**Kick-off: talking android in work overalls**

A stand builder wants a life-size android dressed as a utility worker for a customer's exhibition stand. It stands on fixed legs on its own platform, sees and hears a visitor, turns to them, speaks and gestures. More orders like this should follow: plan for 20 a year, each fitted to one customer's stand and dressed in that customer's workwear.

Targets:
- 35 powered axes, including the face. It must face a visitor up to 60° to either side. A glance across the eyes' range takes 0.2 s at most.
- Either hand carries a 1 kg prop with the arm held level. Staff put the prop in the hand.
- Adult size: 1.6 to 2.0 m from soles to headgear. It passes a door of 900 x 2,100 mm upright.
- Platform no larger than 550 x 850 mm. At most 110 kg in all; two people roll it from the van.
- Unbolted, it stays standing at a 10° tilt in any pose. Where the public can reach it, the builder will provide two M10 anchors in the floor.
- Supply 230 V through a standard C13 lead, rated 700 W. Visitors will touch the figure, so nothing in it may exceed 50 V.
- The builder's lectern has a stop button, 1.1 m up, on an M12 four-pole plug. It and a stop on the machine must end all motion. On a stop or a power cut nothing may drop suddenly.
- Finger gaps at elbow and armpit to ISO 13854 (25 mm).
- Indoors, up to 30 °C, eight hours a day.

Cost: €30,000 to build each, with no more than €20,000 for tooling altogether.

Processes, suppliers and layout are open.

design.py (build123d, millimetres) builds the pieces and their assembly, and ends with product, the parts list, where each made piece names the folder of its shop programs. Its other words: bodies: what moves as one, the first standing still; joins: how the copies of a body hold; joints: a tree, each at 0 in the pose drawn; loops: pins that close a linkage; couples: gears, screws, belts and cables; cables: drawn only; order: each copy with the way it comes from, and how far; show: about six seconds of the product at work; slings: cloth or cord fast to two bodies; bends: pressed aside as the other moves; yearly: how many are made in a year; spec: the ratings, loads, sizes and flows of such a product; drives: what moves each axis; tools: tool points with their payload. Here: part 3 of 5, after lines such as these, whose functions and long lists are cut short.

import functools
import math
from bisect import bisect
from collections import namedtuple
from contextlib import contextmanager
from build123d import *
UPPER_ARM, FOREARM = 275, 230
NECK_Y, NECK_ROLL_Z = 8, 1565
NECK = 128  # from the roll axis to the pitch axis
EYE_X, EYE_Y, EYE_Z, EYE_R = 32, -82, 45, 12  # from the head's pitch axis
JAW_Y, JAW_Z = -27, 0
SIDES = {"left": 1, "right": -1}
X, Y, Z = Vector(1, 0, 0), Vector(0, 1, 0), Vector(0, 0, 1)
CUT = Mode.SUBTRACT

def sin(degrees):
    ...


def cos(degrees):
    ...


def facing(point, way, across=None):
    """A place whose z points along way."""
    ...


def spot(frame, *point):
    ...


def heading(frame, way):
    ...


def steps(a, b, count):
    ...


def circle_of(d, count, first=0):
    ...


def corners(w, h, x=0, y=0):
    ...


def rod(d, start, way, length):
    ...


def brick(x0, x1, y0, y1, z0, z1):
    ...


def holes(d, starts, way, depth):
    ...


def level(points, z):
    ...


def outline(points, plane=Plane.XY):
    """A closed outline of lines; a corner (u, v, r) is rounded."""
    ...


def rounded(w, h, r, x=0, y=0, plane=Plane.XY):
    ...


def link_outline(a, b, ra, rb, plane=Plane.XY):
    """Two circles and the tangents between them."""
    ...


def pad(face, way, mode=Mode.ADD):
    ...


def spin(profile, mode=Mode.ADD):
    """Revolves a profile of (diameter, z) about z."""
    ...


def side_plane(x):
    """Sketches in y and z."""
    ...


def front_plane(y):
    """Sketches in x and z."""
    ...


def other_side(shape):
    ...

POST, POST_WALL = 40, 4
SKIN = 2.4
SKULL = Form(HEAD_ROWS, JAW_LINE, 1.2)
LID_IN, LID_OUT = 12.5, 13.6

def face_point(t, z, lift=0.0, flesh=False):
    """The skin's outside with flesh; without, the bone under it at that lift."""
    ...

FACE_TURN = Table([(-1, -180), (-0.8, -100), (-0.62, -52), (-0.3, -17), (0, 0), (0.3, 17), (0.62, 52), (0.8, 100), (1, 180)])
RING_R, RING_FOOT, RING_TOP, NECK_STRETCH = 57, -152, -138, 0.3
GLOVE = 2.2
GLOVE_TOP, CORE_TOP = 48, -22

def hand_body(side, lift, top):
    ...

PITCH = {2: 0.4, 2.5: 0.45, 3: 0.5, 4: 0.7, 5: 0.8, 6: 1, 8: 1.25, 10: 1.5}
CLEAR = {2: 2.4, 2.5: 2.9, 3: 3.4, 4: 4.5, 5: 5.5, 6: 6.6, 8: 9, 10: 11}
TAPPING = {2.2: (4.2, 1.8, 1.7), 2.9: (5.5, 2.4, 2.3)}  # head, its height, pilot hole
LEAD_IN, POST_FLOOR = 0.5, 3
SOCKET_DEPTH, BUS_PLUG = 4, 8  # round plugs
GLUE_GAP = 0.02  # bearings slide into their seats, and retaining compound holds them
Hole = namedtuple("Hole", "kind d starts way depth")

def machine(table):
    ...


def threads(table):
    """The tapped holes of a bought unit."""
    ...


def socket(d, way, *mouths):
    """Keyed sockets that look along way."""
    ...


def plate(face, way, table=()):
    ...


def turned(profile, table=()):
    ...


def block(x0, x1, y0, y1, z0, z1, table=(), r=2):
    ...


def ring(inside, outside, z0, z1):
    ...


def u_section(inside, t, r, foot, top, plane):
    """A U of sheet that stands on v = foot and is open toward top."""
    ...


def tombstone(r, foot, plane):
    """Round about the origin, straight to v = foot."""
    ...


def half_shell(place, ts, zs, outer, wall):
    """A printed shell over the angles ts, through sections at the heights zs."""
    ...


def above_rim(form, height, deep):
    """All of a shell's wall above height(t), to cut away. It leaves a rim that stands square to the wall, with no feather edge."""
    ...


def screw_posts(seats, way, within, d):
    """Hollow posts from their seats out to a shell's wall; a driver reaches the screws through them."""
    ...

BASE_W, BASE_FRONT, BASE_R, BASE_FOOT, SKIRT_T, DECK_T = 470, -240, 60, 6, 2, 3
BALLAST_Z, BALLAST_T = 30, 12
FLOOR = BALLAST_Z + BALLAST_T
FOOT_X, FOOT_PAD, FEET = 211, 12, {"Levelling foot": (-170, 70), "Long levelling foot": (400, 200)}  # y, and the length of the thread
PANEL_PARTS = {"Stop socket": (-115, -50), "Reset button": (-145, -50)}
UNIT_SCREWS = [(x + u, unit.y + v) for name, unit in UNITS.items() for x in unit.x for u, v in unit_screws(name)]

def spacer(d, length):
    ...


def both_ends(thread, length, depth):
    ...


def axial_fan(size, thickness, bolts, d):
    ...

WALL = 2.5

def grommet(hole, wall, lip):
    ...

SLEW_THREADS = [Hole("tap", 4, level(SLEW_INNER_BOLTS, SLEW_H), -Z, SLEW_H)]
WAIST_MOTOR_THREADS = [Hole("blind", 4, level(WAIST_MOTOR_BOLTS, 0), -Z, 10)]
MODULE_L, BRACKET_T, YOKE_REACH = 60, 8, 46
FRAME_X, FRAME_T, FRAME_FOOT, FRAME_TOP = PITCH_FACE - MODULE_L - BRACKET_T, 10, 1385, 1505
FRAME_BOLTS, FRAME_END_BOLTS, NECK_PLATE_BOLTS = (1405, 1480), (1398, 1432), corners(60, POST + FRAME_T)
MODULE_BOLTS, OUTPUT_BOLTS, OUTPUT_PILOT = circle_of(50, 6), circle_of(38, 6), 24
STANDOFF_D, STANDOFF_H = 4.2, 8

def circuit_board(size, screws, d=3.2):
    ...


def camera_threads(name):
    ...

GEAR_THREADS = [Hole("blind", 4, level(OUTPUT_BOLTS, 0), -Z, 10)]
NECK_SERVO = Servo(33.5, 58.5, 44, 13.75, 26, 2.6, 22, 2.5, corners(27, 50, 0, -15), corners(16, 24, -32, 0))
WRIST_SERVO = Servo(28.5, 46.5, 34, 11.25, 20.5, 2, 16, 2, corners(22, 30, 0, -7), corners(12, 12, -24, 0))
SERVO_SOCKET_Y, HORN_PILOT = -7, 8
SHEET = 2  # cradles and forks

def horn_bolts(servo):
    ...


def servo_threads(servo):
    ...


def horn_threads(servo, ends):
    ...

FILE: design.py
def servo_case(servo):
    with BuildPart() as case:
        add(block(-servo.w / 2, servo.w / 2, servo.nose - servo.l, servo.nose, -servo.h / 2, servo.h / 2, servo_threads(servo), 3))
        machine([socket(BUS_PLUG, -Y, (0, servo.nose - servo.l, 0)), *(socket(BUS_PLUG, X * s, (s * servo.w / 2, SERVO_SOCKET_Y, 0)) for s in (1, -1))])
        holes(8.06, [(0, 0, -servo.h / 2)], Z, servo.h)
        for s in (1, -1):
            holes(servo.circle + 4.1, [(0, 0, s * servo.h / 2)], -Z * s, 2)
    return case.part


def servo_output(servo, ends):
    with BuildPart() as output:
        add(rod(8, (0, 0, servo.h / 2 - 2), -Z, servo.h - 4 if len(ends) == 2 else 3))
        for s in ends:
            add(rod(servo.circle + 4, (0, 0, s * (servo.h / 2 - 2)), Z * s, servo.horn_h + 2))
        if len(ends) == 1:
            add(Pos(0, 0, servo.h / 2 + servo.horn_h - 1) * turned(spacer(HORN_PILOT - 0.02, 3)))
        machine(horn_threads(servo, ends))
    return output.part


def make_neck_servo():
    return servo_case(NECK_SERVO)


def make_neck_servo_horns():
    return servo_output(NECK_SERVO, (1, -1))


def make_wrist_servo():
    return servo_case(WRIST_SERVO)


def make_wrist_servo_horn():
    return servo_output(WRIST_SERVO, (1,))


def make_wrist_servo_horns():
    return servo_output(WRIST_SERVO, (1, -1))


def cradle(servo, drop, width, floor_holes):
    """A U round the servo's tail; its foot lies at drop from the axis, and has the holes (diameter, x, z)."""
    with BuildPart() as piece:
        pad(u_section(servo.w, SHEET, SHEET, -drop, servo.side[1][0] + 5, Plane.XY.offset(-width / 2)), Z * width)
        holes(CLEAR[2.5], [(-30, y, z) for y, z in servo.side], X, 60)
        add([rod(d, (x, -drop, z), Y, SHEET) for d, x, z in floor_holes], mode=CUT)
    return piece.part


def fork(servo, rise, bolts, d):
    """A U on horn and idler, its back at rise from the axis."""
    span, r = servo.h + 2 * servo.horn_h, servo.circle / 2 + 4
    with BuildPart() as piece:
        pad(u_section(span, SHEET, SHEET, rise, -r, Plane((-r, 0, 0), x_dir=-Z, z_dir=X)), X * 2 * r)
        pad(tombstone(r, rise, Plane.XY.offset(-40)), Z * 80, Mode.INTERSECT)
        holes(CLEAR[servo.thread], level(horn_bolts(servo), -40), Z, 80)
        holes(CLEAR[d], [(x, rise, z) for x, z in bolts], -Y, SHEET)
    return piece.part


# ---------------------------------------------------------------- arms
ARM_SERVO_D, ARM_SERVO_L, ARM_SERVO_BOLTS, ARM_OUTPUT_BOLTS, REAR_PILOT, ARM_PILOT = 54, 48, circle_of(44, 4, 45), circle_of(28, 4, 45), 20, 16
ARM_SERVO_SOCKETS = (-37, -17)  # in and out
ARM_SERVO_THREADS = [Hole("blind", 4, level(ARM_SERVO_BOLTS, -ARM_SERVO_L), Z, 10)]
ARM_OUTPUT_THREADS = [Hole("blind", 4, level(ARM_OUTPUT_BOLTS, 0), -Z, 9)]
TWIST_SEAT = -58  # the upper-arm servo's back, from the shoulder
TWIST_FACE = TWIST_SEAT - ARM_SERVO_L
ELBOW_SEAT, FOREARM_SEAT = 43, -60  # from the elbow
SUNK = 4.5  # counterbores for M4

# An angle bracket lies in its own frame: a leg on z = 0 that runs along x, and a leg on x = 0 that runs along z.
# width; the axis in each leg, from the corner; the second leg's length, if its end is square
Angle = namedtuple("Angle", "width a b b_end holes")


def in_leg_a(points, a, z=0):
    return [(a + u, v, z) for u, v in points]


def in_leg_b(points, b, x=0):
    return [(x, v, b + u) for u, v in points]


def bolted(starts, way, d=4, sunk=True):
    return [Hole("drill", CLEAR[d], starts, way, BRACKET_T)] + [Hole("counterbore", 8, starts, way, SUNK)] * sunk


YOKE_A, YOKE_B = MODULE_L / 2 + BRACKET_T, YOKE_REACH
YOKE = Angle(64, YOKE_A, YOKE_B, None, [
    Hole("seat", OUTPUT_PILOT, in_leg_a([(0, 0)], YOKE_A), Z, BRACKET_T), *bolted(in_leg_a(OUTPUT_BOLTS, YOKE_A), Z, 4, False),
    Hole("drill", 16, in_leg_b([(0, 0)], YOKE_B), X, BRACKET_T), *bolted(in_leg_b(MODULE_BOLTS, YOKE_B), X)])
ROOT_A, ROOT_B, ROOT_W, SHELL_SCREWS = -TWIST_SEAT, MODULE_L / 2 + BRACKET_T, 56, (-24, -2)
ARM_ROOT = Angle(ROOT_W, ROOT_A, ROOT_B, None, [
    Hole("seat", OUTPUT_PILOT, in_leg_a([(0, 0)], ROOT_A, BRACKET_T), -Z, BRACKET_T), *bolted(in_leg_a(OUTPUT_BOLTS, ROOT_A), Z),
    Hole("seat", REAR_PILOT, in_leg_b([(0, 0)], ROOT_B), X, BRACKET_T), *bolted(in_leg_b(ARM_SERVO_BOLTS, ROOT_B, BRACKET_T), -X, 4, False),
    *(Hole("blind", 3, [(BRACKET_T / 2, s * ROOT_W / 2, ROOT_B + v) for v in SHELL_SCREWS], -Y * s, 7) for s in (1, -1))])
ELBOW_B, TUBE_BOLTS = ARM_SERVO_L / 2 + BRACKET_T, circle_of(45, 4, 45)
ELBOW_BRACKET = Angle(54, ELBOW_SEAT, ELBOW_B, None, [
    Hole("seat", REAR_PILOT, in_leg_a([(0, 0)], ELBOW_SEAT, BRACKET_T), -Z, BRACKET_T), *bolted(in_leg_a(ARM_SERVO_BOLTS, ELBOW_SEAT), Z),
    Hole("drill", 20, in_leg_b([(0, 0)], ELBOW_B), X, BRACKET_T), *bolted(in_leg_b(TUBE_BOLTS, ELBOW_B, BRACKET_T), -X, 4, False)])
IDLER_X, IDLER_T, IDLER_BOLTS = ELBOW_B + 1, 6, (-5, 5)
FOREARM_PILLARS, FOREARM_PILLAR_L = corners(30, 38), 40
TWIST_SERVO_BOLTS = [(-y, x) for x, y in WRIST_SERVO.rear]
FOREARM_BRACKET = Angle(46, -FOREARM_SEAT, ELBOW_B, ELBOW_B + IDLER_X, [
    Hole("seat", ARM_PILOT, in_leg_a([(0, 0)], -FOREARM_SEAT, BRACKET_T), -Z, BRACKET_T), *bolted(in_leg_a(ARM_OUTPUT_BOLTS, -FOREARM_SEAT), Z),
    *bolted(in_leg_b(TWIST_SERVO_BOLTS, ELBOW_B, BRACKET_T), -X, 2.5, False), Hole("drill", 4, in_leg_b(FOREARM_PILLARS, ELBOW_B, BRACKET_T), -X, BRACKET_T),
    Hole("blind", 3, [(BRACKET_T / 2, v, ELBOW_B + IDLER_X) for v in IDLER_BOLTS], -Z, 12)])


def angle_legs(angle):
    """The outlines of both legs, on their outer faces."""
    r = angle.width / 2
    leg_a = tombstone(r, -angle.a, Plane((angle.a, 0, 0), x_dir=-Y, z_dir=Z))
    leg_b = outline([(-r, 0), (r, 0), (r, angle.b_end), (-r, angle.b_end)], side_plane(0)) if angle.b_end else tombstone(r, -angle.b, Plane((0, 0, angle.b), x_dir=Y, z_dir=X))
    return leg_a, leg_b


def angle_bracket(angle):
    leg_a, leg_b = angle_legs(angle)
    with BuildPart() as bracket:
        pad(leg_a, Z * BRACKET_T)
        pad(leg_b, X * BRACKET_T)
        machine(angle.holes)
    return bracket.part


def make_shoulder_yoke():
    return angle_bracket(YOKE)


def make_arm_root():
    return angle_bracket(ARM_ROOT)


def make_elbow_bracket():
    return angle_bracket(ELBOW_BRACKET)


def make_forearm_bracket():
    return angle_bracket(FOREARM_BRACKET)


def make_arm_servo():
    return turned([(0, -50), (19.2, -50), (19.97, -49.6), (19.97, -48), (ARM_SERVO_D, -48), (ARM_SERVO_D, -26), (53, -26), (53, -24), (ARM_SERVO_D, -24), (ARM_SERVO_D, -2), (40, -2), (40, -6), (44, -8), (40, -10), (40, -14), (0, -14)],
                  [*ARM_SERVO_THREADS, socket(BUS_PLUG, X, *((ARM_SERVO_D / 2, 0, z) for z in ARM_SERVO_SOCKETS))])


def make_arm_servo_output():
    return turned([(0, 2), (15.2, 2), (15.97, 1.6), (15.97, 0), (39.9, 0), (39.9, -6), (43.9, -8), (39.9, -10), (39.9, -13.9), (0, -13.9)], ARM_OUTPUT_THREADS)


TUBE_FOOT = ELBOW_SEAT - UPPER_ARM
UPPER_ARM_TUBE = [(ARM_PILOT + 1, TWIST_FACE), (41, TWIST_FACE), (42, TWIST_FACE - 0.5), (42, TUBE_FOOT + 20), (54, TUBE_FOOT + 14), (54, TUBE_FOOT + 0.5), (53, TUBE_FOOT), (38, TUBE_FOOT), (37, TUBE_FOOT + 0.5),
                  (37, TWIST_FACE - 5), (ARM_PILOT, TWIST_FACE - 5), (ARM_PILOT, TWIST_FACE - 0.5)]
UPPER_ARM_TUBE_HOLES = [Hole("drill", CLEAR[4], level(ARM_OUTPUT_BOLTS, TWIST_FACE), -Z, 5), Hole("blind", 4, level(TUBE_BOLTS, TUBE_FOOT), Z, 10)]
IDLER_PIN = [(0, -5), (19.2, -5), (20 - GLUE_GAP, -4.3), (20 - GLUE_GAP, 0), (17.5, 0), (17.5, 1), (15 - GLUE_GAP, 1), (15 - GLUE_GAP, 5.4), (14.2, 5.8), (0, 5.8)]
IDLER_HOLES = [Hole("drill", 21, [(0, 0, 0)], X, IDLER_T), Hole("seat", 24 + GLUE_GAP, [(0, 0, 0)], X, 5), Hole("drill", CLEAR[3], [(0, v, FOREARM_SEAT + BRACKET_T / 2) for v in IDLER_BOLTS], X, IDLER_T)]
TWIST_HORN = FOREARM_SEAT - WRIST_SERVO.h - WRIST_SERVO.horn_h
COLLAR_TOP_Z, COLLAR_D = FOREARM_SEAT - FOREARM_PILLAR_L, 76
COLLAR_FOOT_Z = COLLAR_TOP_Z - BRACKET_T
FOREARM_SHELL_SEATS = [(0, s * COLLAR_D / 2, COLLAR_TOP_Z - BRACKET_T / 2) for s in (1, -1)]
HUB_FOOT, HUB_SEAT, HUB_PORT = -140, 37 + GLUE_GAP, (-28, 0, COLLAR_TOP_Z)  # a 6805 bearing at each end
FOREARM_HUB = [(HUB_SEAT + 1, HUB_FOOT), (42, HUB_FOOT), (42, COLLAR_FOOT_Z), (COLLAR_D, COLLAR_FOOT_Z), (COLLAR_D, COLLAR_TOP_Z), (HUB_SEAT + 1, COLLAR_TOP_Z), (HUB_SEAT, COLLAR_TOP_Z - LEAD_IN),
               (HUB_SEAT, COLLAR_TOP_Z - 7), (33, COLLAR_TOP_Z - 7), (33, HUB_FOOT + 7), (HUB_SEAT, HUB_FOOT + 7), (HUB_SEAT, HUB_FOOT + LEAD_IN)]
FOREARM_HUB_HOLES = [Hole("drill", CLEAR[3], level(FOREARM_PILLARS, COLLAR_TOP_Z), -Z, BRACKET_T), Hole("drill", 10, [HUB_PORT], -Z, BRACKET_T),
                     *(Hole("blind", 3, [p], -Y * math.copysign(1, p[1]), 7) for p in FOREARM_SHELL_SEATS)]
FOREARM_PILLAR = spacer(6, FOREARM_PILLAR_L), both_ends(3, FOREARM_PILLAR_L, 10)
WRIST_DROP, WRIST_RISE, WRIST_BOLTS, HAND_BOLTS = 41, -CORE_TOP, [(0, -14), (0, 14)], circle_of(22, 4, 45)
WRIST_SEAT, WRIST_PORT = WRIST_DROP - FOREARM, -162
FOREARM_TUBE = [(HORN_PILOT, TWIST_HORN), (24, TWIST_HORN), (25 - GLUE_GAP, TWIST_HORN - 0.8), (25 - GLUE_GAP, HUB_FOOT), (28, HUB_FOOT), (28, WRIST_SEAT + 9), (51, WRIST_SEAT + 9), (52.4, WRIST_SEAT + 8), (52.4, WRIST_SEAT + 1),
                (50.4, WRIST_SEAT), (21.5, WRIST_SEAT), (20.5, WRIST_SEAT + 0.5), (20.5, TWIST_HORN - 2.5), (HORN_PILOT, TWIST_HORN - 2.5)]
FOREARM_TUBE_HOLES = [Hole("drill", CLEAR[2], level(horn_bolts(WRIST_SERVO), TWIST_HORN), -Z, 2.5), Hole("blind", 3, level(WRIST_BOLTS, WRIST_SEAT), Z, 6), Hole("drill", 10, [(-14, 0, WRIST_PORT)], X, 8)]


def make_upper_arm_tube():
    return turned(UPPER_ARM_TUBE, UPPER_ARM_TUBE_HOLES)


def make_idler_pin():
    return turned(IDLER_PIN)


def idler_cheek_outline():
    return outline([(-12, FOREARM_SEAT, 3), (12, FOREARM_SEAT, 3), (18, 17, 15), (-18, 17, 15)], side_plane(0))


def make_idler_cheek():
    return plate(idler_cheek_outline(), X * IDLER_T, IDLER_HOLES)


def make_forearm_pillar():
    return turned(*FOREARM_PILLAR)


def make_forearm_hub():
    return turned(FOREARM_HUB, FOREARM_HUB_HOLES)


def make_forearm_grommet():
    return grommet(10, BRACKET_T, 1.5)


def make_forearm_tube():
    return turned(FOREARM_TUBE, FOREARM_TUBE_HOLES)


def make_wrist_grommet():
    return grommet(10, 5.5, 1.5)


def make_wrist_cradle():
    return cradle(WRIST_SERVO, WRIST_DROP, 37, [(14, 0, 0), *((CLEAR[3], *p) for p in WRIST_BOLTS)])  # the plug passes through its middle


def make_wrist_fork():
    return fork(WRIST_SERVO, WRIST_RISE, HAND_BOLTS, 3)


# ISO 13854 asks for 25 mm for a finger. The armpit leaves 28 at the least roll; the crook of the elbow does so only up to 80 degrees
ARM_SHELL, ARMPIT_FLAT = [(55, 0), (50, -46), (48, -110), (47, -160), (45, -180)], 35  # radius, z; the cap swings clear round the yoke
ARM_SHELL_SEATS = [(ARM_ROOT.width / 2, v, TWIST_SEAT + BRACKET_T / 2) for v in SHELL_SCREWS]
FOREARM_SHELL = [(44, -80), (44, -108), (41, -132), (37, -147), (37, -176)]


def arm_room(wall, s):
    with BuildPart() as room:
        spin([(0, ARM_SHELL[0][1]), *((2 * (r - wall), z) for r, z in ARM_SHELL), (0, ARM_SHELL[-1][1])])
        if s > 0:
            add(Solid.make_sphere(ARM_SHELL[0][0] - wall, angle1=0))
        add(brick(-60, wall - ARMPIT_FLAT, -60, 60, -210, 60), mode=CUT)
    return room.part


def arm_shell(s):
    """One half of the upper arm's shell; the outer half carries the shoulder cap, the inner one is flat."""
    with BuildPart() as shell:
        add(arm_room(0, s))
        add(arm_room(WALL, s), mode=CUT)
        if s > 0:
            pad(outline([(0, 0), (70 * sin(60), 70 * cos(60)), (0, 80)], front_plane(-60)), Y * 120, CUT)
        else:
            add(brick(-60, 60, -60, 60, -45, 1), mode=CUT)
        add(brick(s * 0.2, -s * 60, -60, 60, -210, 60), mode=CUT)
        screw_posts([(s * x, y, z) for x, y, z in ARM_SHELL_SEATS], X * s, arm_room(1, -1), 3)
    return shell.part


def make_arm_shell_left_outer():
    return arm_shell(1)


def make_arm_shell_left_inner():
    return arm_shell(-1)


def make_arm_shell_right_outer():
    return other_side(arm_shell(1))


def make_arm_shell_right_inner():
    return other_side(arm_shell(-1))


def make_forearm_shell():
    with BuildPart() as shell:
        spin([(2 * r, z) for r, z in FOREARM_SHELL] + [(2 * (r - WALL), z) for r, z in FOREARM_SHELL[::-1]])
        for p in FOREARM_SHELL_SEATS:
            way = Y * math.copysign(1, p[1])
            add(rod(10, p, way, 4.5))
            holes(3.5, [p], way, 8)
            holes(6.5, [Vector(p) + way * 3], way, 8)
    return shell.part


def hand_core(side):
    with BuildPart() as core:
        add(hand_body(side, -GLOVE, GLOVE_TOP + 2), clean=False)
        add(brick(-90, 90, -90, 90, CORE_TOP, 60), mode=CUT, clean=False)
        add([rod(4, (x, y, CORE_TOP), -Z, 6) for x, y in HAND_BOLTS], mode=CUT, clean=False)
        add([Solid.extrude(rounded(16, 12, 5, 0, y, Plane.XY.offset(CORE_TOP)), -Z * 52) for y in (-21, 21)], mode=CUT, clean=False)
    return core.part


def make_hand_core_left():
    return hand_core("left")


def make_hand_core_right():
    return hand_core("right")


# ---------------------------------------------------------------- neck
NECK_DROP, NECK_PLATE_T = 55, 5
YAW_D, YAW_L, YAW_BOLTS, NECK_BOLTS, RING_BOLTS, YAW_SOCKETS = 46, 46, corners(20, 30), corners(18, 24), [(0, -6), (0, 6)], (-36, -22)
NECK_RISE = NECK - NECK_DROP - YAW_L
YAW_THREADS, YAW_OUTPUT_THREADS = [Hole("blind", 3, level(YAW_BOLTS, -YAW_L), Z, 6)], [Hole("blind", 3, [(v, u, 0) for u, v in NECK_BOLTS + RING_BOLTS], -Z, 6)]
BUMPERS, BUMPER_H = [(s * 46, NECK_Y) for s in (1, -1)], 15  # without power, the head leans on one of them
NECK_PLATE_HOLES = [Hole("drill", CLEAR[4], level(NECK_PLATE_BOLTS, FRAME_TOP), Z, NECK_PLATE_T), Hole("tap", 3, [(x, y + NECK_Y, FRAME_TOP) for x, y in NECK_BOLTS], Z, NECK_PLATE_T),
                    Hole("tap", 4, level(BUMPERS, FRAME_TOP), Z, NECK_PLATE_T)]


def make_neck_plate():
    right = [(39, -32, 6), (54, 0, 6), (54, 32, 6)]
    return plate(outline(right + [(-x, *rest) for x, *rest in right[::-1]], Plane.XY.offset(FRAME_TOP)), Z * NECK_PLATE_T, NECK_PLATE_HOLES)


def make_neck_cradle():
    return cradle(NECK_SERVO, NECK_DROP, 34, [(CLEAR[3], *p) for p in NECK_BOLTS + RING_BOLTS])


def make_neck_fork():
    return fork(NECK_SERVO, NECK_RISE, YAW_BOLTS, 3)


def make_yaw_servo():
    return turned([(0, -YAW_L), (YAW_D, -YAW_L), (YAW_D, -2), (38, -2), (38, -5), (42, -7), (38, -9), (38, -12), (0, -12)], [*YAW_THREADS, socket(BUS_PLUG, Y, *((0, YAW_D / 2, z) for z in YAW_SOCKETS))])


def make_yaw_servo_output():
    return turned([(0, 0), (37.9, 0), (37.9, -5), (41.9, -7), (37.9, -9), (37.9, -11.9), (0, -11.9)], YAW_OUTPUT_THREADS)

def make_neck_ring():
    """From the pitch axis. Two spokes hang it from the yaw servo's output; a tie holds the neck skin under its bead."""
    floor, inside = SHEET - NECK_DROP, RING_R - 4
    right = [(24, floor, 4), (43, -72, 10), (43, RING_TOP + 10, 10), (inside, RING_TOP - 6), (inside + 1.5, RING_TOP - 6), (inside + 1.5, RING_TOP), (51, RING_TOP + 12, 10), (51, -68, 16), (29, floor + 7, 10)]
    with BuildPart() as piece:
        pad(outline(right + [(-x, *rest) for x, *rest in right[::-1]], front_plane(-10)), Y * 20)
        spin([(2 * inside, RING_FOOT), (2 * RING_R, RING_FOOT), (2 * RING_R, RING_TOP - 3), (2 * RING_R + 1.6, RING_TOP - 2.2), (2 * RING_R + 1.6, RING_TOP - 1), (2 * RING_R - 1, RING_TOP), (2 * inside, RING_TOP)])
        holes(6.5, [(x, y, floor) for y, x in NECK_BOLTS], Z, 3.4)
        holes(CLEAR[3], [(x, y, floor) for y, x in RING_BOLTS], Z, 7)
        holes(6.5, [(x, y, floor + POST_FLOOR) for y, x in RING_BOLTS], Z, 7)
    return piece.part


def make_neck_tie():
    inside = 2 * (RING_R - NECK_STRETCH + SKIN) - 0.6
    with BuildPart() as tie:
        spin(ring(inside, inside + 2.6, RING_FOOT + 4, RING_FOOT + 8.8))
        add(brick(-3, 3, inside / 2 + 0.5, inside / 2 + 5, RING_FOOT + 2.5, RING_FOOT + 10.3))
    return tie.part


def make_bumper():
    return turned([(0, -5), (4, -5), (4, 0), (10, 0), (10, BUMPER_H, 2), (0, BUMPER_H)])


# ---------------------------------------------------------------- head mechanism, from the pitch axis
PLATE_X, PLATE_T = NECK_SERVO.h / 2 + NECK_SERVO.horn_h, 2
HORN_FOOT, SPLINE_TOP, HORN_TOP, HORN_T, LINK_T, PLAY = 7.8, 11, 12.3, 3, 2, 0.2  # from the servo's flange
MICRO_SCREWS = (-8.5, 19.5)
LID_CRANK, GAZE_CRANK, EYE_PITCH_CRANK, GAZE_BACK, JAW_LEVER = 13, 7.5, 24, 30, 25
# Servos in the side plates: y, z, the way their tail points, and whether the horn faces in or out
Seat = namedtuple("Seat", "y z tail out")
BOTH_PLATES = {"inner brow": Seat(-46, 98, -Y, False), "outer brow": Seat(-22, 98, Y, True), "cheek": Seat(-45, 14, -Y, True), "upper lip": Seat(-45, -3, -Y, False),
               "mouth corner": Seat(-45, -20, -Y, True), "upper lid": Seat(-4, EYE_Z, Z, False), "lower lid": Seat(13, EYE_Z, Z, False)}
# The servos of the right lids stand further back, where a driver reaches their cranks through the left plate
SEATS = {"left": {**BOTH_PLATES, "eye pitch": Seat(EYE_Y + GAZE_BACK + EYE_PITCH_CRANK, 116, Y, False)},
         "right": {**BOTH_PLATES, "upper lid": Seat(30, EYE_Z + 10, -Y, False), "lower lid": Seat(30, EYE_Z - 10, -Y, False), "jaw": Seat(44, -18, Z, True)}}
# Levers under the skin: the pad's x and z, the pivot's y and z, a knee, the crank, the range in degrees, and the slot's length if it ends short of the servo's axis.
# The crank runs in a slot of the lever, which it gears down 2.3 to 3.2 times; no turn of the servo moves the pad more than 8 mm
# The inner brow's arm ends short, and leaves room for the post of the eyes' pitch crank
Lever = namedtuple("Lever", "x z pivot knee crank swing slot", defaults=[None])
LEVERS = {"inner brow": Lever(21, 69, (-80, 72), None, LID_CRANK, 13, 6), "outer brow": Lever(38, 68, (-73, 79), (-71, 91), LID_CRANK, 10), "cheek": Lever(43, 17, (-72, 12), None, GAZE_CRANK, 11),
          "upper lip": Lever(8, -6, (-72, -3), None, GAZE_CRANK, 6), "mouth corner": Lever(32, -21, (-72, -26), None, GAZE_CRANK, 12)}
PIVOT_L, LEVER_FOOT, LEVER_TOP, LEVER_SLOT = 18, 15, 19, 3.2  # the pivot is a standoff; the slotted arm's faces count from the servo's flange
# Steel anchors are bonded into the skin. Each stem stands in a socket, which drives it, and a magnet keeps it there
PAD_D, PAD_T, MAGNET_D, MAGNET_L, ANCHOR_D, ANCHOR_T, ANCHOR_STEM = 9, 6.5, 5, 2, 10, 0.8, 2
SKULL_ANCHORS, JAW_ANCHORS = [(0, 36), (-12, 104), (12, 104)], [(s * x, z) for s in (1, -1) for x, z in ((12, -52), (30, -44))]
BONE, BONE_T, CROWN_RIM = -SKIN - 0.2, 2.5, 151
WINDOW_X, WINDOW_BEND, WINDOW_FLARE = 51, -77, 30  # in front of the bend, the outer edge of the eyes' windows flares, across the wall
HEAD_SPACERS, FACE_BARS = [(-14, 126), (24, 127), (60, 50)], [(-74, -18), (-74, 20)]
FACE_SHELL_SCREWS, REAR_SKULL_SCREWS = [(-30, 128)], [(38, 124), (52, 16)]
FACE_BOARD, FACE_BOARD_AT, FACE_BOARD_HOLES = (66, 56), (31, 90), corners(58, 48)
SERVO_PLUGS = [(x, 22) for x in steps(-22.4, 22.4, 9)] + [(28, y) for y in steps(8.4, -8.4, 4)] + [(x, -22) for x in steps(22.4, 0, 5)]
FACE_INPUT, FACE_BUS, FAN_PLUG = (-15, -20), (-29, -8), (-29, 7)
HEAD_FAN, HEAD_FAN_T, HEAD_FAN_HOLES, HEAD_FAN_AT = 40, 10, corners(32, 32), facing((0, 76, 85), -Y, X)
PIN_D, BUSH_D, BUSH_L, BUSH_X, CLIP_X = 3, 4.5, 4.8, {"carrier": 3.1, "lower lid": 8, "upper lid": 12.9}, 17.8  # along the eyes' pin
RUNNING = 0.03  # play of the reamed pivots
HEAD_PORT = (-16, 76)
JAW_X, JAW_T = 45, 5
JAW_PIN = (JAW_Y, JAW_Z - JAW_LEVER)
LID_LEAN = {"upper lid": 112.5, "lower lid": -97.5}  # of the lever, up from straight ahead
LID_SPAN = {"upper lid": (23, 90), "lower lid": (-85, -25)}
LID_RANGE = {"upper lid": (-5, 40), "lower lid": (-7, 8)}  # shut, the two rims just meet
LINK_X = PLATE_X - HORN_TOP
MICRO_THREADS = [Hole("blind", 2, [(0, 0, SPLINE_TOP)], -Z, 5)]


def seat_frame(side, name):
    s, seat = SIDES[side], SEATS[side][name]
    return facing((s * (PLATE_X + PLATE_T * seat.out), seat.y, seat.z), X * (s if seat.out else -s), seat.tail)


def pivot_frame(side, name):
    return facing((seat_frame(side, name).position.X, *LEVERS[name].pivot), heading(seat_frame(side, name), Z))


def toward(r, up):
    return -r * cos(up), r * sin(up)


def crank(side, name):
    """From a servo's axis to its crank pin."""
    seat = SEATS[side][name]
    if name in LEVERS:
        return (Vector(0, *LEVERS[name].pivot) - Vector(0, seat.y, seat.z)).normalized() * LEVERS[name].crank
    if name in LID_LEAN:
        return Vector(0, *toward(LID_CRANK, LID_LEAN[name]))
    return Vector(0, *(toward(GAZE_CRANK, -59) if name == "jaw" else toward(EYE_PITCH_CRANK, 0)))


def crank_pin(side, name):
    return SEATS[side][name].y + crank(side, name).Y, SEATS[side][name].z + crank(side, name).Z


def side_plate_holes(side):
    at = lambda points: [(0, y, z) for y, z in points]
    servos = [(seat.y + seat.tail.Y * u, seat.z + seat.tail.Z * u) for seat in SEATS[side].values() for u in MICRO_SCREWS]
    board = [(FACE_BOARD_AT[0] + u, FACE_BOARD_AT[1] + v) for u, v in FACE_BOARD_HOLES] * (side == "right")
    pivots, access = [lever.pivot for lever in LEVERS.values()], [crank_pin("right", name) for name in LID_LEAN] * (side == "left")
    return [Hole("tap", 2, at(servos), X, PLATE_T), Hole("drill", STANDOFF_D, at(FACE_SHELL_SCREWS + REAR_SKULL_SCREWS + board + pivots), X, PLATE_T),
            Hole("drill", CLEAR[2.5], at(horn_bolts(NECK_SERVO)), X, PLATE_T), Hole("drill", 6, at(access), X, PLATE_T),
            Hole("drill", CLEAR[3], at(HEAD_SPACERS + FACE_BARS), X, PLATE_T), Hole("drill", CLEAR[4], at([(JAW_Y, JAW_Z)]), X, PLATE_T), Hole("drill", 14, at([HEAD_PORT]), X, PLATE_T)]


def side_plate(side):
    edge = [(-79, -32, 4), (54, -32, 6), (66, 20, 20), (70, 70, 20), (64, 118, 8), (34, 135, 10), (-42, 135, 10), (-71, 108, 8), (-86, 80, 8), (-86, 66, 4), (-73, 66, 3), (-68, 74, 5), (-68, 88, 3), (-34, 88, 5),
            (-34, 26, 5), (-79, 26, 4)]
    with BuildPart() as piece:
        pad(outline(edge, side_plane(0)), X * PLATE_T)
        for seat in SEATS[side].values():
            pad(rounded(23.4, 12.4, 0.5, 5.5, 0, Plane((0, seat.y, seat.z), x_dir=seat.tail, z_dir=X)), X * PLATE_T, CUT)
        machine(side_plate_holes(side))
    return piece.part


def make_side_plate_left():
    return side_plate("left")


def make_side_plate_right():
    return side_plate("right")


HEAD_SPACER = spacer(6, 2 * PLATE_X), both_ends(3, 2 * PLATE_X, 8)
JAW_STUD_L = JAW_X - PLATE_X - PLATE_T
JAW_STUD = [(0, 0), (7.4, 0), (8, 0.3), (8, JAW_STUD_L - 3), (5.6, JAW_STUD_L - 1.8), (5.6, JAW_STUD_L), (0, JAW_STUD_L)], [Hole("tap", 4, [(0, 0, JAW_STUD_L)], -Z, JAW_STUD_L)]


def make_head_grommet():
    return grommet(14, PLATE_T, 1.2)


def make_head_spacer():
    return turned(*HEAD_SPACER)


def make_jaw_stud():
    return turned(*JAW_STUD)


def make_face_servo():
    with BuildPart() as case:
        add(block(-6, 17, -6, 6, -16.5, 5.5, r=1))
        add(block(-10.75, 21.75, -6, 6, 0, 2, [Hole("drill", 2.3, [(u, 0, 0) for u in MICRO_SCREWS], Z, 2)], 1))
        add(rod(11, (0, 0, 5.5), Z, 2))
        holes(4.86, [(0, 0, 1)], Z, 7)
    return case.part


def spline_teeth(play, z):
    """25 teeth, 5 mm over their tips."""
    return outline([p for pair in zip(circle_of(5 + play, 25), circle_of(4.5 + play, 25, 180 / 25)) for p in pair], Plane.XY.offset(z))


def make_face_servo_spline():
    with BuildPart() as spline:
        add(rod(4.8, (0, 0, 1), Z, HORN_FOOT - PLAY - 1))
        pad(spline_teeth(0, HORN_FOOT - PLAY), Z * (SPLINE_TOP - HORN_FOOT + PLAY))
        machine(MICRO_THREADS)
    return spline.part


HORNS = {GAZE_CRANK: "Short horn", LID_CRANK: "Long horn", EYE_PITCH_CRANK: "Eye pitch horn"}


def crank_thread(reach):
    return [Hole("tap", 2, [(reach, 0, HORN_TOP)], -Z, HORN_T)]


def horn(reach):
    with BuildPart() as piece:
        add(rod(7.6, (0, 0, HORN_FOOT), Z, HORN_TOP - HORN_FOOT))
        pad(link_outline((0, 0), (reach, 0), 3.4, 2.8, Plane.XY.offset(HORN_TOP)), -Z * HORN_T)
        pad(spline_teeth(0.02, HORN_FOOT), Z * (SPLINE_TOP - HORN_FOOT), CUT)
        holes(2.2, [(0, 0, SPLINE_TOP)], Z, HORN_TOP - SPLINE_TOP)
        machine(crank_thread(reach))
    return piece.part


def make_short_horn():
    return horn(GAZE_CRANK)


def make_long_horn():
    return horn(LID_CRANK)


def make_eye_pitch_horn():
    return horn(EYE_PITCH_CRANK)


LINKS = {"Gaze link": GAZE_BACK, "Upper lid link": BOTH_PLATES["upper lid"].y - EYE_Y, "Lower lid link": BOTH_PLATES["lower lid"].y - EYE_Y,
         "Long lid link": math.dist(SEATS["right"]["upper lid"][:2], (EYE_Y, EYE_Z)), "Eye pitch link": SEATS["left"]["eye pitch"].z - EYE_Z, "Jaw link": math.dist(JAW_PIN, crank_pin("right", "jaw"))}


def link_holes(name):
    return [Hole("ream", 3 + RUNNING, [(0, 0, 0)], Z, LINK_T), Hole("ream", (2 if name == "Gaze link" else 3) + RUNNING, [(LINKS[name], 0, 0)], Z, LINK_T)]


LINK_BUSH, CRANK_BUSH = ring(2.3, 3, 0, LINK_T + 2 * PLAY), ring(2.1, 3, 0, LEVER_TOP + PLAY - HORN_TOP)
EYE_PITCH_POST, PIN_BUSH = ring(2.1, 5, 0, LINK_X - LINK_T / 2 - PLAY), ring(PIN_D + RUNNING, BUSH_D, 0, BUSH_L)
PIN_END = [(PIN_D, CLIP_X - 0.05), (2.3, CLIP_X - 0.05), (2.3, CLIP_X + 0.6), (PIN_D, CLIP_X + 0.6), (PIN_D, 19), (2.4, 19.3), (0, 19.3)]  # with the groove for a DIN 6799 clip


def make_link_bush():
    """The pivot's screw is drawn tight on it, and the link stays free."""
    return turned(LINK_BUSH)


def make_crank_bush():
    return turned(CRANK_BUSH)


def make_eye_pitch_post():
    return turned(EYE_PITCH_POST)


def make_pin_bush():
    return turned(PIN_BUSH)


def make_eye_pin():
    return turned(PIN_END + [(d, -z) for d, z in PIN_END[::-1]])


def flat_link(name):
    return plate(link_outline((0, 0), (LINKS[name], 0), 2.6, 2.6), Z * LINK_T, link_holes(name))


def make_gaze_link():
    return flat_link("Gaze link")


def make_upper_lid_link():
    return flat_link("Upper lid link")


def make_lower_lid_link():
    return flat_link("Lower lid link")


def make_long_lid_link():
    return flat_link("Long lid link")


def make_eye_pitch_link():
    return flat_link("Eye pitch link")


def make_jaw_link():
    return flat_link("Jaw link")


def under_skin(x, z, lift=-SKIN):
    """The y of the face at x and z, at that lift."""
    u, v = x, z
    for _ in range(4):
        p = face_point(*SKULL.front(u, v), lift)
        u, v = u + x - p.X, v + z - p.Z
    return p.Y


ANCHOR = [(0, -ANCHOR_STEM), (MAGNET_D - 1, -ANCHOR_STEM), (MAGNET_D, 0.5 - ANCHOR_STEM), (MAGNET_D, 0), (ANCHOR_D, 0), (ANCHOR_D, ANCHOR_T), (0, ANCHOR_T)]


def make_skin_anchor():
    return turned(ANCHOR)


def anchor_seat(x, z):
    """The mouth of an anchor's socket; it looks square at the skin."""
    slope = lambda u, v: (under_skin(x + u, z + v) - under_skin(x - u, z - v)) / (2 * (u + v))
    way = Vector(slope(4, 0), -1, slope(0, 4)).normalized()
    return facing(Vector(x, under_skin(x, z), z) - way * (ANCHOR_T + 0.1), way)


def anchor_socket(seat):
    return seat * turned([(0, -ANCHOR_STEM - MAGNET_L), (MAGNET_D + 0.2, -ANCHOR_STEM - MAGNET_L), (MAGNET_D + 0.2, 0), (ANCHOR_D + 0.6, 0), (ANCHOR_D + 0.6, 3), (0, 3)])


def anchor_bosses(places):
    seats = [anchor_seat(x, z) for x, z in places]
    add([seat * rod(ANCHOR_D + 2, (0, 0, -0.8), -Z, PAD_T - 1.5) for seat in seats], clean=False)
    add([anchor_socket(seat) for seat in seats], mode=CUT, clean=False)


def lever_holes(side, name):
    pivot = pivot_frame(side, name)
    return [Hole("ream", STANDOFF_D + 0.05, [spot(pivot, 0, 0, PLAY)], heading(pivot, Z), PIVOT_L - PLATE_T)]


def skin_lever(name):
    """Drawn for the left: a hub, a slotted arm back to the crank, and a short one forward to the pad."""
    lever, pivot, seat = LEVERS[name], pivot_frame("left", name), anchor_seat(LEVERS[name].x, LEVERS[name].z)
    plane, across = side_plane(spot(pivot, 0, 0, LEVER_FOOT).X), heading(pivot, Z * (LEVER_TOP - LEVER_FOOT))
    servo, pin = Vector(BOTH_PLATES[name][:2]), Vector(crank_pin("left", name))
    end = pin + (servo - pin).normalized() * lever.slot if lever.slot else servo
    path = [lever.pivot, *([lever.knee, pin] if lever.knee else []), end]
    root, back = spot(pivot, 0, 0, LEVER_TOP / 2), spot(seat, 0, 0, 2 - PAD_T)
    with BuildPart() as piece:
        add(pivot * rod(9, (0, 0, PLAY), Z, LEVER_TOP - PLAY))
        for a, b in zip(path, path[1:]):
            pad(link_outline(a, b, 3.6, 3.6, plane), across)
        add(rod(7, root, back - root, (back - root).length))
        add(seat * rod(PAD_D, (0, 0, 0), -Z, PAD_T))
        add(anchor_socket(seat), mode=CUT)
        pad(link_outline(pin, end, LEVER_SLOT / 2, LEVER_SLOT / 2, plane), across, CUT)
        add(pivot * rod(6.2, (0, 0, PIVOT_L - PLATE_T - PLAY), Z, 5), mode=CUT)
        machine(lever_holes("left", name))
    return piece.part


def make_inner_brow_lever_left():
    return skin_lever("inner brow")


def make_inner_brow_lever_right():
    return other_side(skin_lever("inner brow"))


def make_outer_brow_lever_left():
    return skin_lever("outer brow")


def make_outer_brow_lever_right():
    return other_side(skin_lever("outer brow"))


def make_cheek_lever_left():
    return skin_lever("cheek")


def make_cheek_lever_right():
    return other_side(skin_lever("cheek"))


def make_upper_lip_lever_left():
    return skin_lever("upper lip")


def make_upper_lip_lever_right():
    return other_side(skin_lever("upper lip"))


def make_mouth_corner_lever_left():
    return skin_lever("mouth corner")


def make_mouth_corner_lever_right():
    return other_side(skin_lever("mouth corner"))


FACE_BLOCK_HOLES = [Hole("ream", PIN_D + GLUE_GAP, [(-3, EYE_Y, EYE_Z)], X, 6)]


def make_face_block():
    """Two bars between the side plates, and the post that carries the eyes' pin."""
    with BuildPart() as piece:
        for y, z in FACE_BARS:
            add(brick(-PLATE_X, PLATE_X, y - 4, y + 4, z - 4, z + 4))
        add(brick(-3, 3, -78, -70, -18, 20))
        pad(outline([(-76, 20), (-70, 20), (-70, 42, 4), (-80, 49, 3), (-86, 49, 3), (-86, 41, 3), (-76, 39, 3)], side_plane(-3)), X * 6)
        for s in (1, -1):
            holes(2.3, [(s * PLATE_X, y, z) for y, z in FACE_BARS], -X * s, 10)
        holes(2.3, [(0, -78, FACE_BARS[1][1])], Y, 8)
        machine(FACE_BLOCK_HOLES)
    return piece.part


KEEPER_AT = (5.5, -3.3)
CARRIER_HOLES = [Hole("ream", 2 + RUNNING, [(s * EYE_X, 0, -2) for s in (1, -1)], Z, 4)]
YAW_SEAT = 13.5  # the gaze servo's flange, above the eye's middle


def make_eye_carrier():
    """From the eyes' axis. Its two forks slide onto bushes on the pin, and a keeper closes each."""
    with BuildPart() as carrier:
        add(brick(-EYE_X - 2.5, EYE_X + 2.5, 17, 22, -2, 2))
        pad(link_outline((20, 0), (GAZE_BACK, 0), 2, 3, side_plane(LINK_T / 2 + PLAY)), X * 5)
        for s in (1, -1):
            pad(outline([(-5.6, -4.5, 1), (5, -4.5), (18, -2), (18, 2), (5, 4.5), (-5.6, 4.5, 1)], side_plane(s * BUSH_X["carrier"])), X * s * BUSH_L)
            pad(link_outline((s * EYE_X, 0), (s * EYE_X, 19), 3, 2.5, Plane.XY.offset(-2)), Z * 4)
            add(brick(s * 19.5, s * 26, 17, 23, 0, YAW_SEAT - 2))
            add(brick(s * 19.5, s * 56, GAZE_BACK - 9, GAZE_BACK + 9, 7, YAW_SEAT - 2))
            add(brick(s * (EYE_X - 6.2), s * (EYE_X + 17.2), GAZE_BACK - 6.2, GAZE_BACK + 6.2, 6, 20), mode=CUT)
            holes(1.7, [(s * (EYE_X + u), GAZE_BACK, 6) for u in MICRO_SCREWS], Z, 8)
            holes(2.05, [(s * KEEPER_AT[0], KEEPER_AT[1], -5)], Z, 10)
        pad(link_outline((0, 0), (-8, 0), BUSH_D / 2 + 0.05, BUSH_D / 2 + 0.05, side_plane(-13)), X * 26, CUT)
        machine(CARRIER_HOLES)
        holes(1.7, [(0, GAZE_BACK, 0)], X, 8)
    return carrier.part


IRIS_Y = -10.5


def make_eyeball():
    """It looks along -y; the carrier's arm and the gaze link enter from behind."""
    with BuildPart() as eye:
        Sphere(EYE_R)
        add(brick(-9, 9, -13, IRIS_Y, -9, 9), mode=CUT)
        pad(outline([(-3.4, -3.4), (3.4, -3.4), (3.4, -0.6), (10, 13), (-10, 13), (-3.4, -0.6)], Plane.XY.offset(-2.15)), Z * 4.3, CUT)
        pad(outline([(2, -3.2), (10.5, -3.2), (15, 8), (9, 13), (2, 13)], Plane.XY.offset(-1.15)), Z * 2.3, CUT)
        holes(2.05, [(0, 0, -13), (GAZE_CRANK, 0, -13)], Z, 26)
    return eye.part


def make_iris():
    with BuildPart() as iris:
        Sphere(EYE_R)
        add(brick(-13, 13, IRIS_Y, 13, -13, 13), mode=CUT)
    return iris.part


def lid_holes(side, name):
    return [Hole("ream", BUSH_D + GLUE_GAP, [(SIDES[side] * BUSH_X[name], 0, 0)], X * SIDES[side], BUSH_L)]


def eyelid(name):
    """From the eyes' axis, drawn for the left: a strip of a sphere, with a bushed hub and a lever at the nose."""
    (low, high), lean, x0 = LID_SPAN[name], LID_LEAN[name], BUSH_X[name]
    tip = toward(LID_CRANK, lean)
    wedge = Solid.extrude(outline([(0, 0), toward(30, low), toward(30, high)], side_plane(0)), X * (EYE_X + 12.6))
    with BuildPart() as lid:
        add(Pos(EYE_X, 0, 0) * Rot(0, 90, 0) * Solid.make_sphere(LID_OUT))
        add(rod(14, (x0, 0, 0), X, 24 - x0))
        add(Pos(EYE_X, 0, 0) * Rot(0, 90, 0) * Solid.make_sphere(LID_IN), mode=CUT)
        add(rod(9, (x0 + BUSH_L, 0, 0), X, 12), mode=CUT)
        holes(4, [(EYE_X + 10, 0, 0)], X, 4)
        add(wedge, mode=Mode.INTERSECT)
        pad(link_outline((0, 0), toward(6.5, lean), 4, 3, side_plane(x0)), X * BUSH_L)
        pad(link_outline(toward(7.2, lean), tip, 2.8, 2.8, side_plane(LINK_X)), X * (BUSH_X["upper lid"] + BUSH_L - LINK_X))
        holes(1.7, [(LINK_X, *tip)], X, 6)
        machine(lid_holes("left", name))
    return lid.part


def make_upper_lid_left():
    return eyelid("upper lid")


def make_upper_lid_right():
    return other_side(eyelid("upper lid"))


def make_lower_lid_left():
    return eyelid("lower lid")


def make_lower_lid_right():
    return other_side(eyelid("lower lid"))


def teeth(front, z0, z1, gum):
    """An arch of ten teeth on a flat gum, which ends at the face block."""
    arch = [(22 * sin(a), -78 + (front + 78) * cos(a)) for a in steps(-84, 84, 11)]
    with BuildPart() as piece:
        pad(outline([(-21.5, -78), *((x * 0.97, y + 0.8) for x, y in arch), (21.5, -78)], Plane.XY.offset(gum)), Z * (3 * math.copysign(1, z0 - z1)))
        for a, b in zip(arch, arch[1:]):
            mid, along = (Vector(a) + Vector(b)) / 2, Vector(b) - Vector(a)
            pad(rounded(along.length - 0.3, 3, 0.8, 0, 1.5, Plane((mid.X, mid.Y, z0), x_dir=along, z_dir=Z)), Z * (z1 - z0))
    return piece.part


def make_upper_teeth():
    return teeth(-98, -15, -22.5, -18)


def make_lower_teeth():
    return teeth(-95, -32, -25, -30)


JAW_SHELF = -33
JAW_RELIEF = [(-66, -68), (-54, -53), (-45, -53), (-45, -68)]  # y, z: open in a deep nod, the jaw clears the spokes of the neck ring


def make_jaw():
    with BuildPart() as jaw:
        add(half_shell(face_point, steps(-58, 58, 17), steps(-66, JAW_SHELF, 6), BONE, BONE_T))
        add(Solid.extrude(outline(JAW_RELIEF, side_plane(-60)), X * 120), mode=CUT, clean=False)
        pad(outline([(-21, -77), (-23, -92), (-11, -99), (11, -99), (23, -92), (21, -77)], Plane.XY.offset(JAW_SHELF - 0.01)), -Z * 3)
        for s in (1, -1):
            pad(link_outline((JAW_Y, JAW_Z), JAW_PIN, 8, 6.5, side_plane(s * JAW_X)), X * s * JAW_T)
            add(SKULL.solid(-60, -10, BONE - 1.2, 10, 32).intersect(Solid.extrude(link_outline((JAW_Y, -31), (-80, -44), 4.8, 5, side_plane(s * JAW_X)), X * s * JAW_T)).solids()[0], clean=False)
        boss = PLATE_X + PLATE_T + HORN_TOP + LINK_T + 2 * PLAY
        add(rod(6, (-boss, *JAW_PIN), -X, JAW_X - boss + 1))
        holes(1.7, [(-boss, *JAW_PIN)], -X, 7)
        holes(6, [(JAW_X, *JAW_PIN)], X, JAW_T)  # the driver's way to the link's screw
        anchor_bosses(JAW_ANCHORS)
        machine(JAW_HOLES)
    return jaw.part


JAW_HOLES = [Hole("ream", 9 + GLUE_GAP, [(s * (JAW_X + JAW_T), JAW_Y, JAW_Z)], -X * s, JAW_T) for s in (1, -1)]


@functools.cache
def skull_room():
    return SKULL.solid(0, 150, BONE - 1.2, 14, 32)


def skull_posts(seats):
    for s in (1, -1):
        screw_posts([(s * (PLATE_X + PLATE_T), y, z) for y, z in seats], X * s, skull_room(), 3)


def eye_and_brow(s, y, outer):
    window = [(13, 29, 5), (33, 27, 3), (33, 7, 3), (outer, 7, 4), (outer, 86, 6), (9, 86, 6), (9, 44, 4)]
    return outline([(s * x, z, r) for x, z, r in window], front_plane(y)).outer_wire()


def make_face_shell():
    angles = [FACE_TURN(k)[0] for k in steps(-0.765, 0.765, 41)]
    with BuildPart() as shell:
        add(half_shell(face_point, angles, [3, 12, 21, 30, 38, 46, 54, 62, 70, 80, 92, 106, 120, 132, 142, 150], BONE, BONE_T))
        skull_posts(FACE_SHELL_SCREWS)
        nose = FACE_BARS[1][1]
        add(rod(9, (0, -78, nose), -Y, -78 - under_skin(0, nose, BONE - 1.5)), clean=False)
        windows = [rod(6.5, (0, -81, nose), -Y, 30), rod(3.4, (0, -77, nose), -Y, 4)]
        for s in (1, -1):
            sections_along = ((-62, WINDOW_X), (WINDOW_BEND, WINDOW_X), (-120, WINDOW_X + WINDOW_FLARE))
            windows.append(Solid.make_loft([eye_and_brow(s, y, outer) for y, outer in sections_along], True))
        add(windows, mode=CUT, clean=False)
        add(above_rim(SKULL, lambda t: CROWN_RIM, 9), mode=CUT, clean=False)
        anchor_bosses(SKULL_ANCHORS)
    return shell.part


def make_rear_skull():
    """Its fan draws air up through the neck, and blows it out through the wig's net and the knit of the cap."""
    first = FACE_TURN(0.765)[0] + 0.6
    with BuildPart() as shell:
        add(half_shell(SKULL.at, steps(first, 360 - first, 19), [-30, -10, 10, 30, 50, 70, 90, 106, 120, 132, 142, 150], BONE, BONE_T))
        add(above_rim(SKULL, lambda t: CROWN_RIM, 9), mode=CUT, clean=False)
        skull_posts(REAR_SKULL_SCREWS)
        add(skull_room().intersect(HEAD_FAN_AT * block(-HEAD_FAN / 2, HEAD_FAN / 2, -HEAD_FAN / 2, HEAD_FAN / 2, -20, 0, r=4)).solids()[0], clean=False)
        vents = [brick(x - 2.2, x + 2.2, -half, half, -20, -5) for x, half in zip(steps(-13, 13, 5), (10, 15, 17, 15, 10))]
        pilots = [rod(TAPPING[2.9][2], p, -Z, 7) for p in level(HEAD_FAN_HOLES, 0)]
        for cuts in ([rod(HEAD_FAN - 3, (0, 0, 0), -Z, 7), *pilots], vents):
            add([HEAD_FAN_AT * cut for cut in cuts], mode=CUT, clean=False)
    return shell.part


def make_head_fan():
    return axial_fan(HEAD_FAN, HEAD_FAN_T, HEAD_FAN_HOLES, 3)


def make_face_board():
    return circuit_board(FACE_BOARD, FACE_BOARD_HOLES)


# ================================================================ the parts list
PIECES = {}
BLACK, NAVY, SHIRT_GREY, FLESH, TOOL_RED = "#141416", "#1d2448", "#c4c4c0", "#c49a78", "#e03820"


def made(material, finish, *names):
    for name in names:
        PIECES[name] = {"folder": name.lower().replace(" ", "_"), "material": material, "finish": finish}


def bought(what, material, finish, grams, holes=()):
    """grams: the pieces of one bought unit and their masses."""
    for name, mass in grams.items():
        PIECES[name] = {"bought": what, "material": material, "finish": finish, **({"grams": mass} if mass else {})}
    for name, table in dict(holes).items():
        PIECES[name]["threads"] = threads(table)


def handed(*names):
    return [f"{name} {side}" for name in names for side in SIDES]


def garment(what, colour, *names, material="fabric"):
    bought(what, material, f"{colour} {material}", dict.fromkeys(names))


made("mild steel S235", f"{BLACK} paint", "Skirt", "Rear panel", "Deck", "Lid", "Lid tab", "Tub tab", "Handle", "Ballast plate", "Leg post", "Post flange", "Spine")
made("mild steel S235", "zinc steel", "Handle bar")
made("structural steel S355", "zinc steel", "Wrist cradle", "Wrist fork", "Neck cradle", "Neck fork")
made("steel C45", "blackened steel", "Waist wheel", "Waist pinion", "Tilt shaft", "Tilt spacer", "Rotor shaft", "Idler pin", "Eye pin", "Skin anchor")
made("brass C360", "brass", "Link bush", "Crank bush", "Pin bush", "Eye pitch post")
made("aluminium 6061-T6", "aluminium", "Deck pillar", "Pelvis plate", "Turntable", "Waist cheek", "Clevis", "Frame plate", "Shoulder plate", "Motor housing", "Seal plate", "Shoulder yoke", "Arm root", "Upper arm tube",
     "Elbow bracket", "Idler cheek", "Forearm bracket", "Forearm pillar", "Forearm hub", "Forearm tube", "Neck plate", "Head spacer", "Jaw stud")
made("aluminium 5052-H32", "aluminium", "Board tray", *handed("Side plate"), *LINKS)
made("PA12", "#e6e4de plastic", *(f"{part} shell {half}" for part in ("Shin", "Thigh", "Hip") for half in ("front", "back")), *handed("Belly shell", "Hand core"), "Chest shell", "Back shell", "Back hatch", "Forearm shell",
     *(f"Arm shell {side} {half}" for side in SIDES for half in ("outer", "inner")), "Cable clamp", "Neck ring", "Face shell", "Rear skull", "Jaw", "Face block", "Eye carrier",
     *handed(*(f"{name.capitalize()} lever" for name in LEVERS)))
made("PA12", "#1a1a1c plastic", "Sensor base", "Fan duct")
made("resin", "#f0f0ee plastic", "Sensor cover", "Eyeball", "Upper teeth", "Lower teeth")
made("PA12", f"{FLESH} paint", *handed("Upper lid", "Lower lid"))
made("silicone", f"{FLESH} rubber", "Face skin", "Neck skin", *handed("Hand skin"))  # Shore 10 A
made("FR4", "green", "Power board", "Face board")

for name, (_, length) in FEET.items():
    bought(f"levelling foot M10 x {length} with rubber pad, hexagon socket and locking patch", "steel", "zinc steel", {name: 45 + length // 2})
    PIECES[name]["threads"] = [{"male": True, "d": 10, "pitch": PITCH[10], "from": [0, 0, FOOT_PAD + 1], "to": [0, 0, FOOT_PAD + length]}]
bought("ball castor 19 mm with M8 stud, 60 kg", "steel", "zinc steel", {"Ball castor": 110, "Castor ball": 28})
PIECES["Ball castor"]["threads"] = [{"male": True, "d": 8, "pitch": PITCH[8], "from": [0, 0, BALLAST_Z], "to": [0, 0, FLOOR]}]
bought("shoulder screw ISO 7379 8 x 25", "steel", "blackened steel", {"Clevis pin": 17})
PIECES["Clevis pin"]["threads"] = [{"male": True, "d": 6, "pitch": PITCH[6], "from": [0, 0, 0], "to": [0, 0, -11]}]
bought("polyurethane wheel 70 x 24 with plain bearing", "PA6", "black plastic", {"Wheel": 90})
bought("shoulder screw ISO 7379 10 x 25", "steel", "blackened steel", {"Wheel axle": 30})
PIECES["Wheel axle"]["threads"] = [{"male": True, "d": 8, "pitch": PITCH[8], "from": [0, 0, 0], "to": [0, 0, -13]}]
bought("power supply 100-240 V to 24 V 600 W, with covered terminals", "aluminium", "aluminium", {"Motor supply": 1100})
bought("power supply 100-240 V to 12 V 100 W, with covered terminals", "aluminium", "aluminium", {"Logic supply": 350})
bought("fanless computer 12 V 65 W with wireless, gigabit Ethernet, and a fused 12 V output of 30 W", "aluminium", "aluminium", {"Computer": 700})
bought("safety relay 12 V 3 W, two channels, with monitored reset and feedback loop", "PA6", "yellow plastic", {"Safety relay": 150})
bought("safety contactor 24 V 40 A with mirror contact, coil 12 V 2 W", "PA6", "grey plastic", {"Contactor": 300})
bought("serrated lock washer DIN 6798 A 5.3", "steel", "zinc steel", {"Lock washer": None})
bought("crimped ring lug M5 for the earth wire", "copper", "tin", {"Earth lug": None})
for name, hole, wall in (("Grommet", 22, POST_WALL), ("Forearm grommet", 10, BRACKET_T), ("Wrist grommet", 10, 5.5), ("Head grommet", 14, PLATE_T)):
    bought(f"slit rubber grommet for a {hole} mm hole in a {wall} mm wall", "rubber", "black rubber", {name: None})
bought("insulating sleeve 3 x 5, cut to 9 mm", "rubber", "black rubber", {"Lead sleeve": None})
bought("fan 60 x 25, 12 V 2 W", "PBT-GF30", "black plastic", {"Fan": 60})
bought("mains inlet IEC C14 250 V 10 A with fuse, switch and filter", "PA6", "black plastic", {"Mains inlet": 90})
bought("latching stop button 22 mm, two opening contacts", "PA6", "red plastic", {"Stop button": 45, "Stop button nut": 5})
PIECES["Stop button"]["threads"] = [{"male": True, "d": 22, "pitch": 1, "from": [0, 0, 0], "to": [0, 0, -14]}]
PIECES["Stop button nut"]["threads"] = [{"male": False, "d": 22, "pitch": 1, "from": [0, 0, -SKIRT_T], "to": [0, 0, -SKIRT_T - 7]}]
bought("panel socket M12, 4 poles, for a second stop button", "brass", "nickel", {"Stop socket": 20})
bought("push button 16 mm, one closing contact", "PA6", "blue plastic", {"Reset button": 12})
for name in PANEL_PARTS:
    PIECES[name]["threads"] = [{"male": True, "d": 16, "pitch": 1, "from": [0, 0, 0], "to": [0, 0, -12]}]
bought("panel nut M16 x 1", "brass", "nickel", {"Panel nut": 3})
PIECES["Panel nut"]["threads"] = [{"male": False, "d": 16, "pitch": 1, "from": [0, 0, -SKIRT_T], "to": [0, 0, -SKIRT_T - 3]}]
bought("crossed roller bearing RU66, 35 x 95 x 15", "steel", "steel", {"Waist bearing outer": 410, "Waist bearing inner": 210}, {"Waist bearing inner": SLEW_THREADS})
bought("brushless servo gearmotor 24 V 60 W, planetary 50:1, keyed shaft 12 mm, with RS-485 driver and multi-turn encoder", "steel", "blackened steel", {"Waist motor": 820, "Waist motor shaft": 55}, {"Waist motor": WAIST_MOTOR_THREADS})
bought("self-locking screw actuator 24 V 40 W, 1000 N, stroke 30, with RS-485 driver and encoder", "aluminium", "aluminium", {"Tilt actuator": 620, "Tilt actuator rod": 90})
bought("motion controller 12 V 25 W, with gigabit Ethernet, two RS-485 buses, USB host and 10 W audio amplifier", "FR4", "green plastic", {"Motion controller": 55})
bought("step-down converter 24 V to 6 V, 30 A, with current limit", "aluminium", "aluminium", {"Converter 6 V": 190})
bought("loudspeaker 50 mm, 4 ohm 10 W, with lead and plug", "steel", "black paint", {"Loudspeaker": 110})
bought("depth camera module, USB 5 V 2 W, with lead and plug", "aluminium", "#0c0c0e paint", {"Depth camera": 45}, {"Depth camera": camera_threads("Depth camera")})
bought("twin camera module with microphones, USB 5 V 1 W, with lead and plug", "ABS", "#0c0c0e plastic", {"Face camera": 25}, {"Face camera": camera_threads("Face camera")})
bought("flat strain wave reducer, size 20, 100:1, 28 N m, with crossed roller bearing", "steel", "steel", {"Gear case": 380, "Gear output": 210, "Wave generator": 60}, {"Gear output": GEAR_THREADS})
bought("frameless brushless motor 50 x 10, 24 V 100 W, 0.3 N m", "steel", "copper", {"Stator": 85, "Rotor": 30})
bought("diametral magnet 8 x 2", "steel", "nickel", {"Encoder magnet": 0.8})
bought("shaft seal 12 x 18 x 3, NBR", "rubber", "black rubber", {"Shaft seal": None})
bought("servo driver 24 V 8 A with RS-485, winding short, and a Wiegand multi-turn encoder that counts without power", "FR4", "green plastic", {"Joint driver": 12})
bought("servo actuator 24 V 40 W, 3 A at most, 160:1, 9 N m, with absolute encoder and two RS-485 bus sockets", "aluminium", "black paint", {"Arm servo": 280, "Arm servo output": 50}, {"Arm servo": ARM_SERVO_THREADS, "Arm servo output": ARM_OUTPUT_THREADS})
for name, servo, what, mass in (("Neck servo", NECK_SERVO, "270:1, 3 N m, 9 N m and 2.4 A at stall", 150), ("Wrist servo", WRIST_SERVO, "350:1, 1.5 N m, 4.4 N m and 1.2 A at stall", 90)):
    bought(f"brushless bus servo 24 V, {what}, with absolute encoder and RS-485 sockets", "aluminium", "black paint", {name: mass, f"{name} horns": 15}, {name: servo_threads(servo), f"{name} horns": horn_threads(servo, (1, -1))})
bought(PIECES["Wrist servo"]["bought"], "aluminium", "black paint", {"Wrist servo horn": 8}, {"Wrist servo horn": horn_threads(WRIST_SERVO, (1,))})
bought("bus servo actuator 24 V 15 W, 100:1, 6 N m and 1.3 A at stall, with crossed roller output, absolute encoder and RS-485 sockets", "aluminium", "black paint", {"Yaw servo": 170, "Yaw servo output": 30},
       {"Yaw servo": YAW_THREADS, "Yaw servo output": YAW_OUTPUT_THREADS})
bought("coreless micro servo 6 V, 0.6 N m and 1.5 A at stall, with potentiometer, lead and plug", "aluminium", "#26262a paint", {"Face servo": 19, "Face servo spline": 1}, {"Face servo spline": MICRO_THREADS})
for reach, name in HORNS.items():
    bought(f"aluminium servo horn, 25 teeth, M2 at {reach} mm", "aluminium", "aluminium", {name: None}, {name: crank_thread(reach)})
bought("fan 40 x 10, 6 V 0.7 W, with lead and plug", "PBT-GF30", "black plastic", {"Head fan": 14})
bought("cable tie 4.8 x 430", "PA6", "black plastic", {"Neck tie": None})
bought("rubber bumper 10 x 15 with M4 stud", "rubber", "black rubber", {"Bumper": 3})
PIECES["Bumper"]["threads"] = [{"male": True, "d": 4, "pitch": PITCH[4], "from": [0, 0, 0], "to": [0, 0, -5]}]
bought("acrylic iris 12 mm", "acrylic", "#3c3a36 plastic", {"Iris": None})

OVERALLS = {"base": [*handed("Trouser leg", "Hem", "Side seam", "Knee patch"), "Thigh pocket", "Waistband"], "torso": ["Bib", *handed("Bib pocket", "Strap"), "Pen pocket"]}
garment("twill bib overalls", NAVY, *OVERALLS["base"], *OVERALLS["torso"])
garment("front zip", "#101014", "Zip", "Waist zip", "Fly")
garment("cotton shirt", SHIRT_GREY, "Shirt", "Placket", "Collar stand", "Collar", *handed("Shirt side", "Upper sleeve", "Elbow sleeve", "Lower sleeve"), "Cuff")
garment("rib knit cap", "#e8281e", "Cap")
garment("wig", "#4a3320", "Wig")
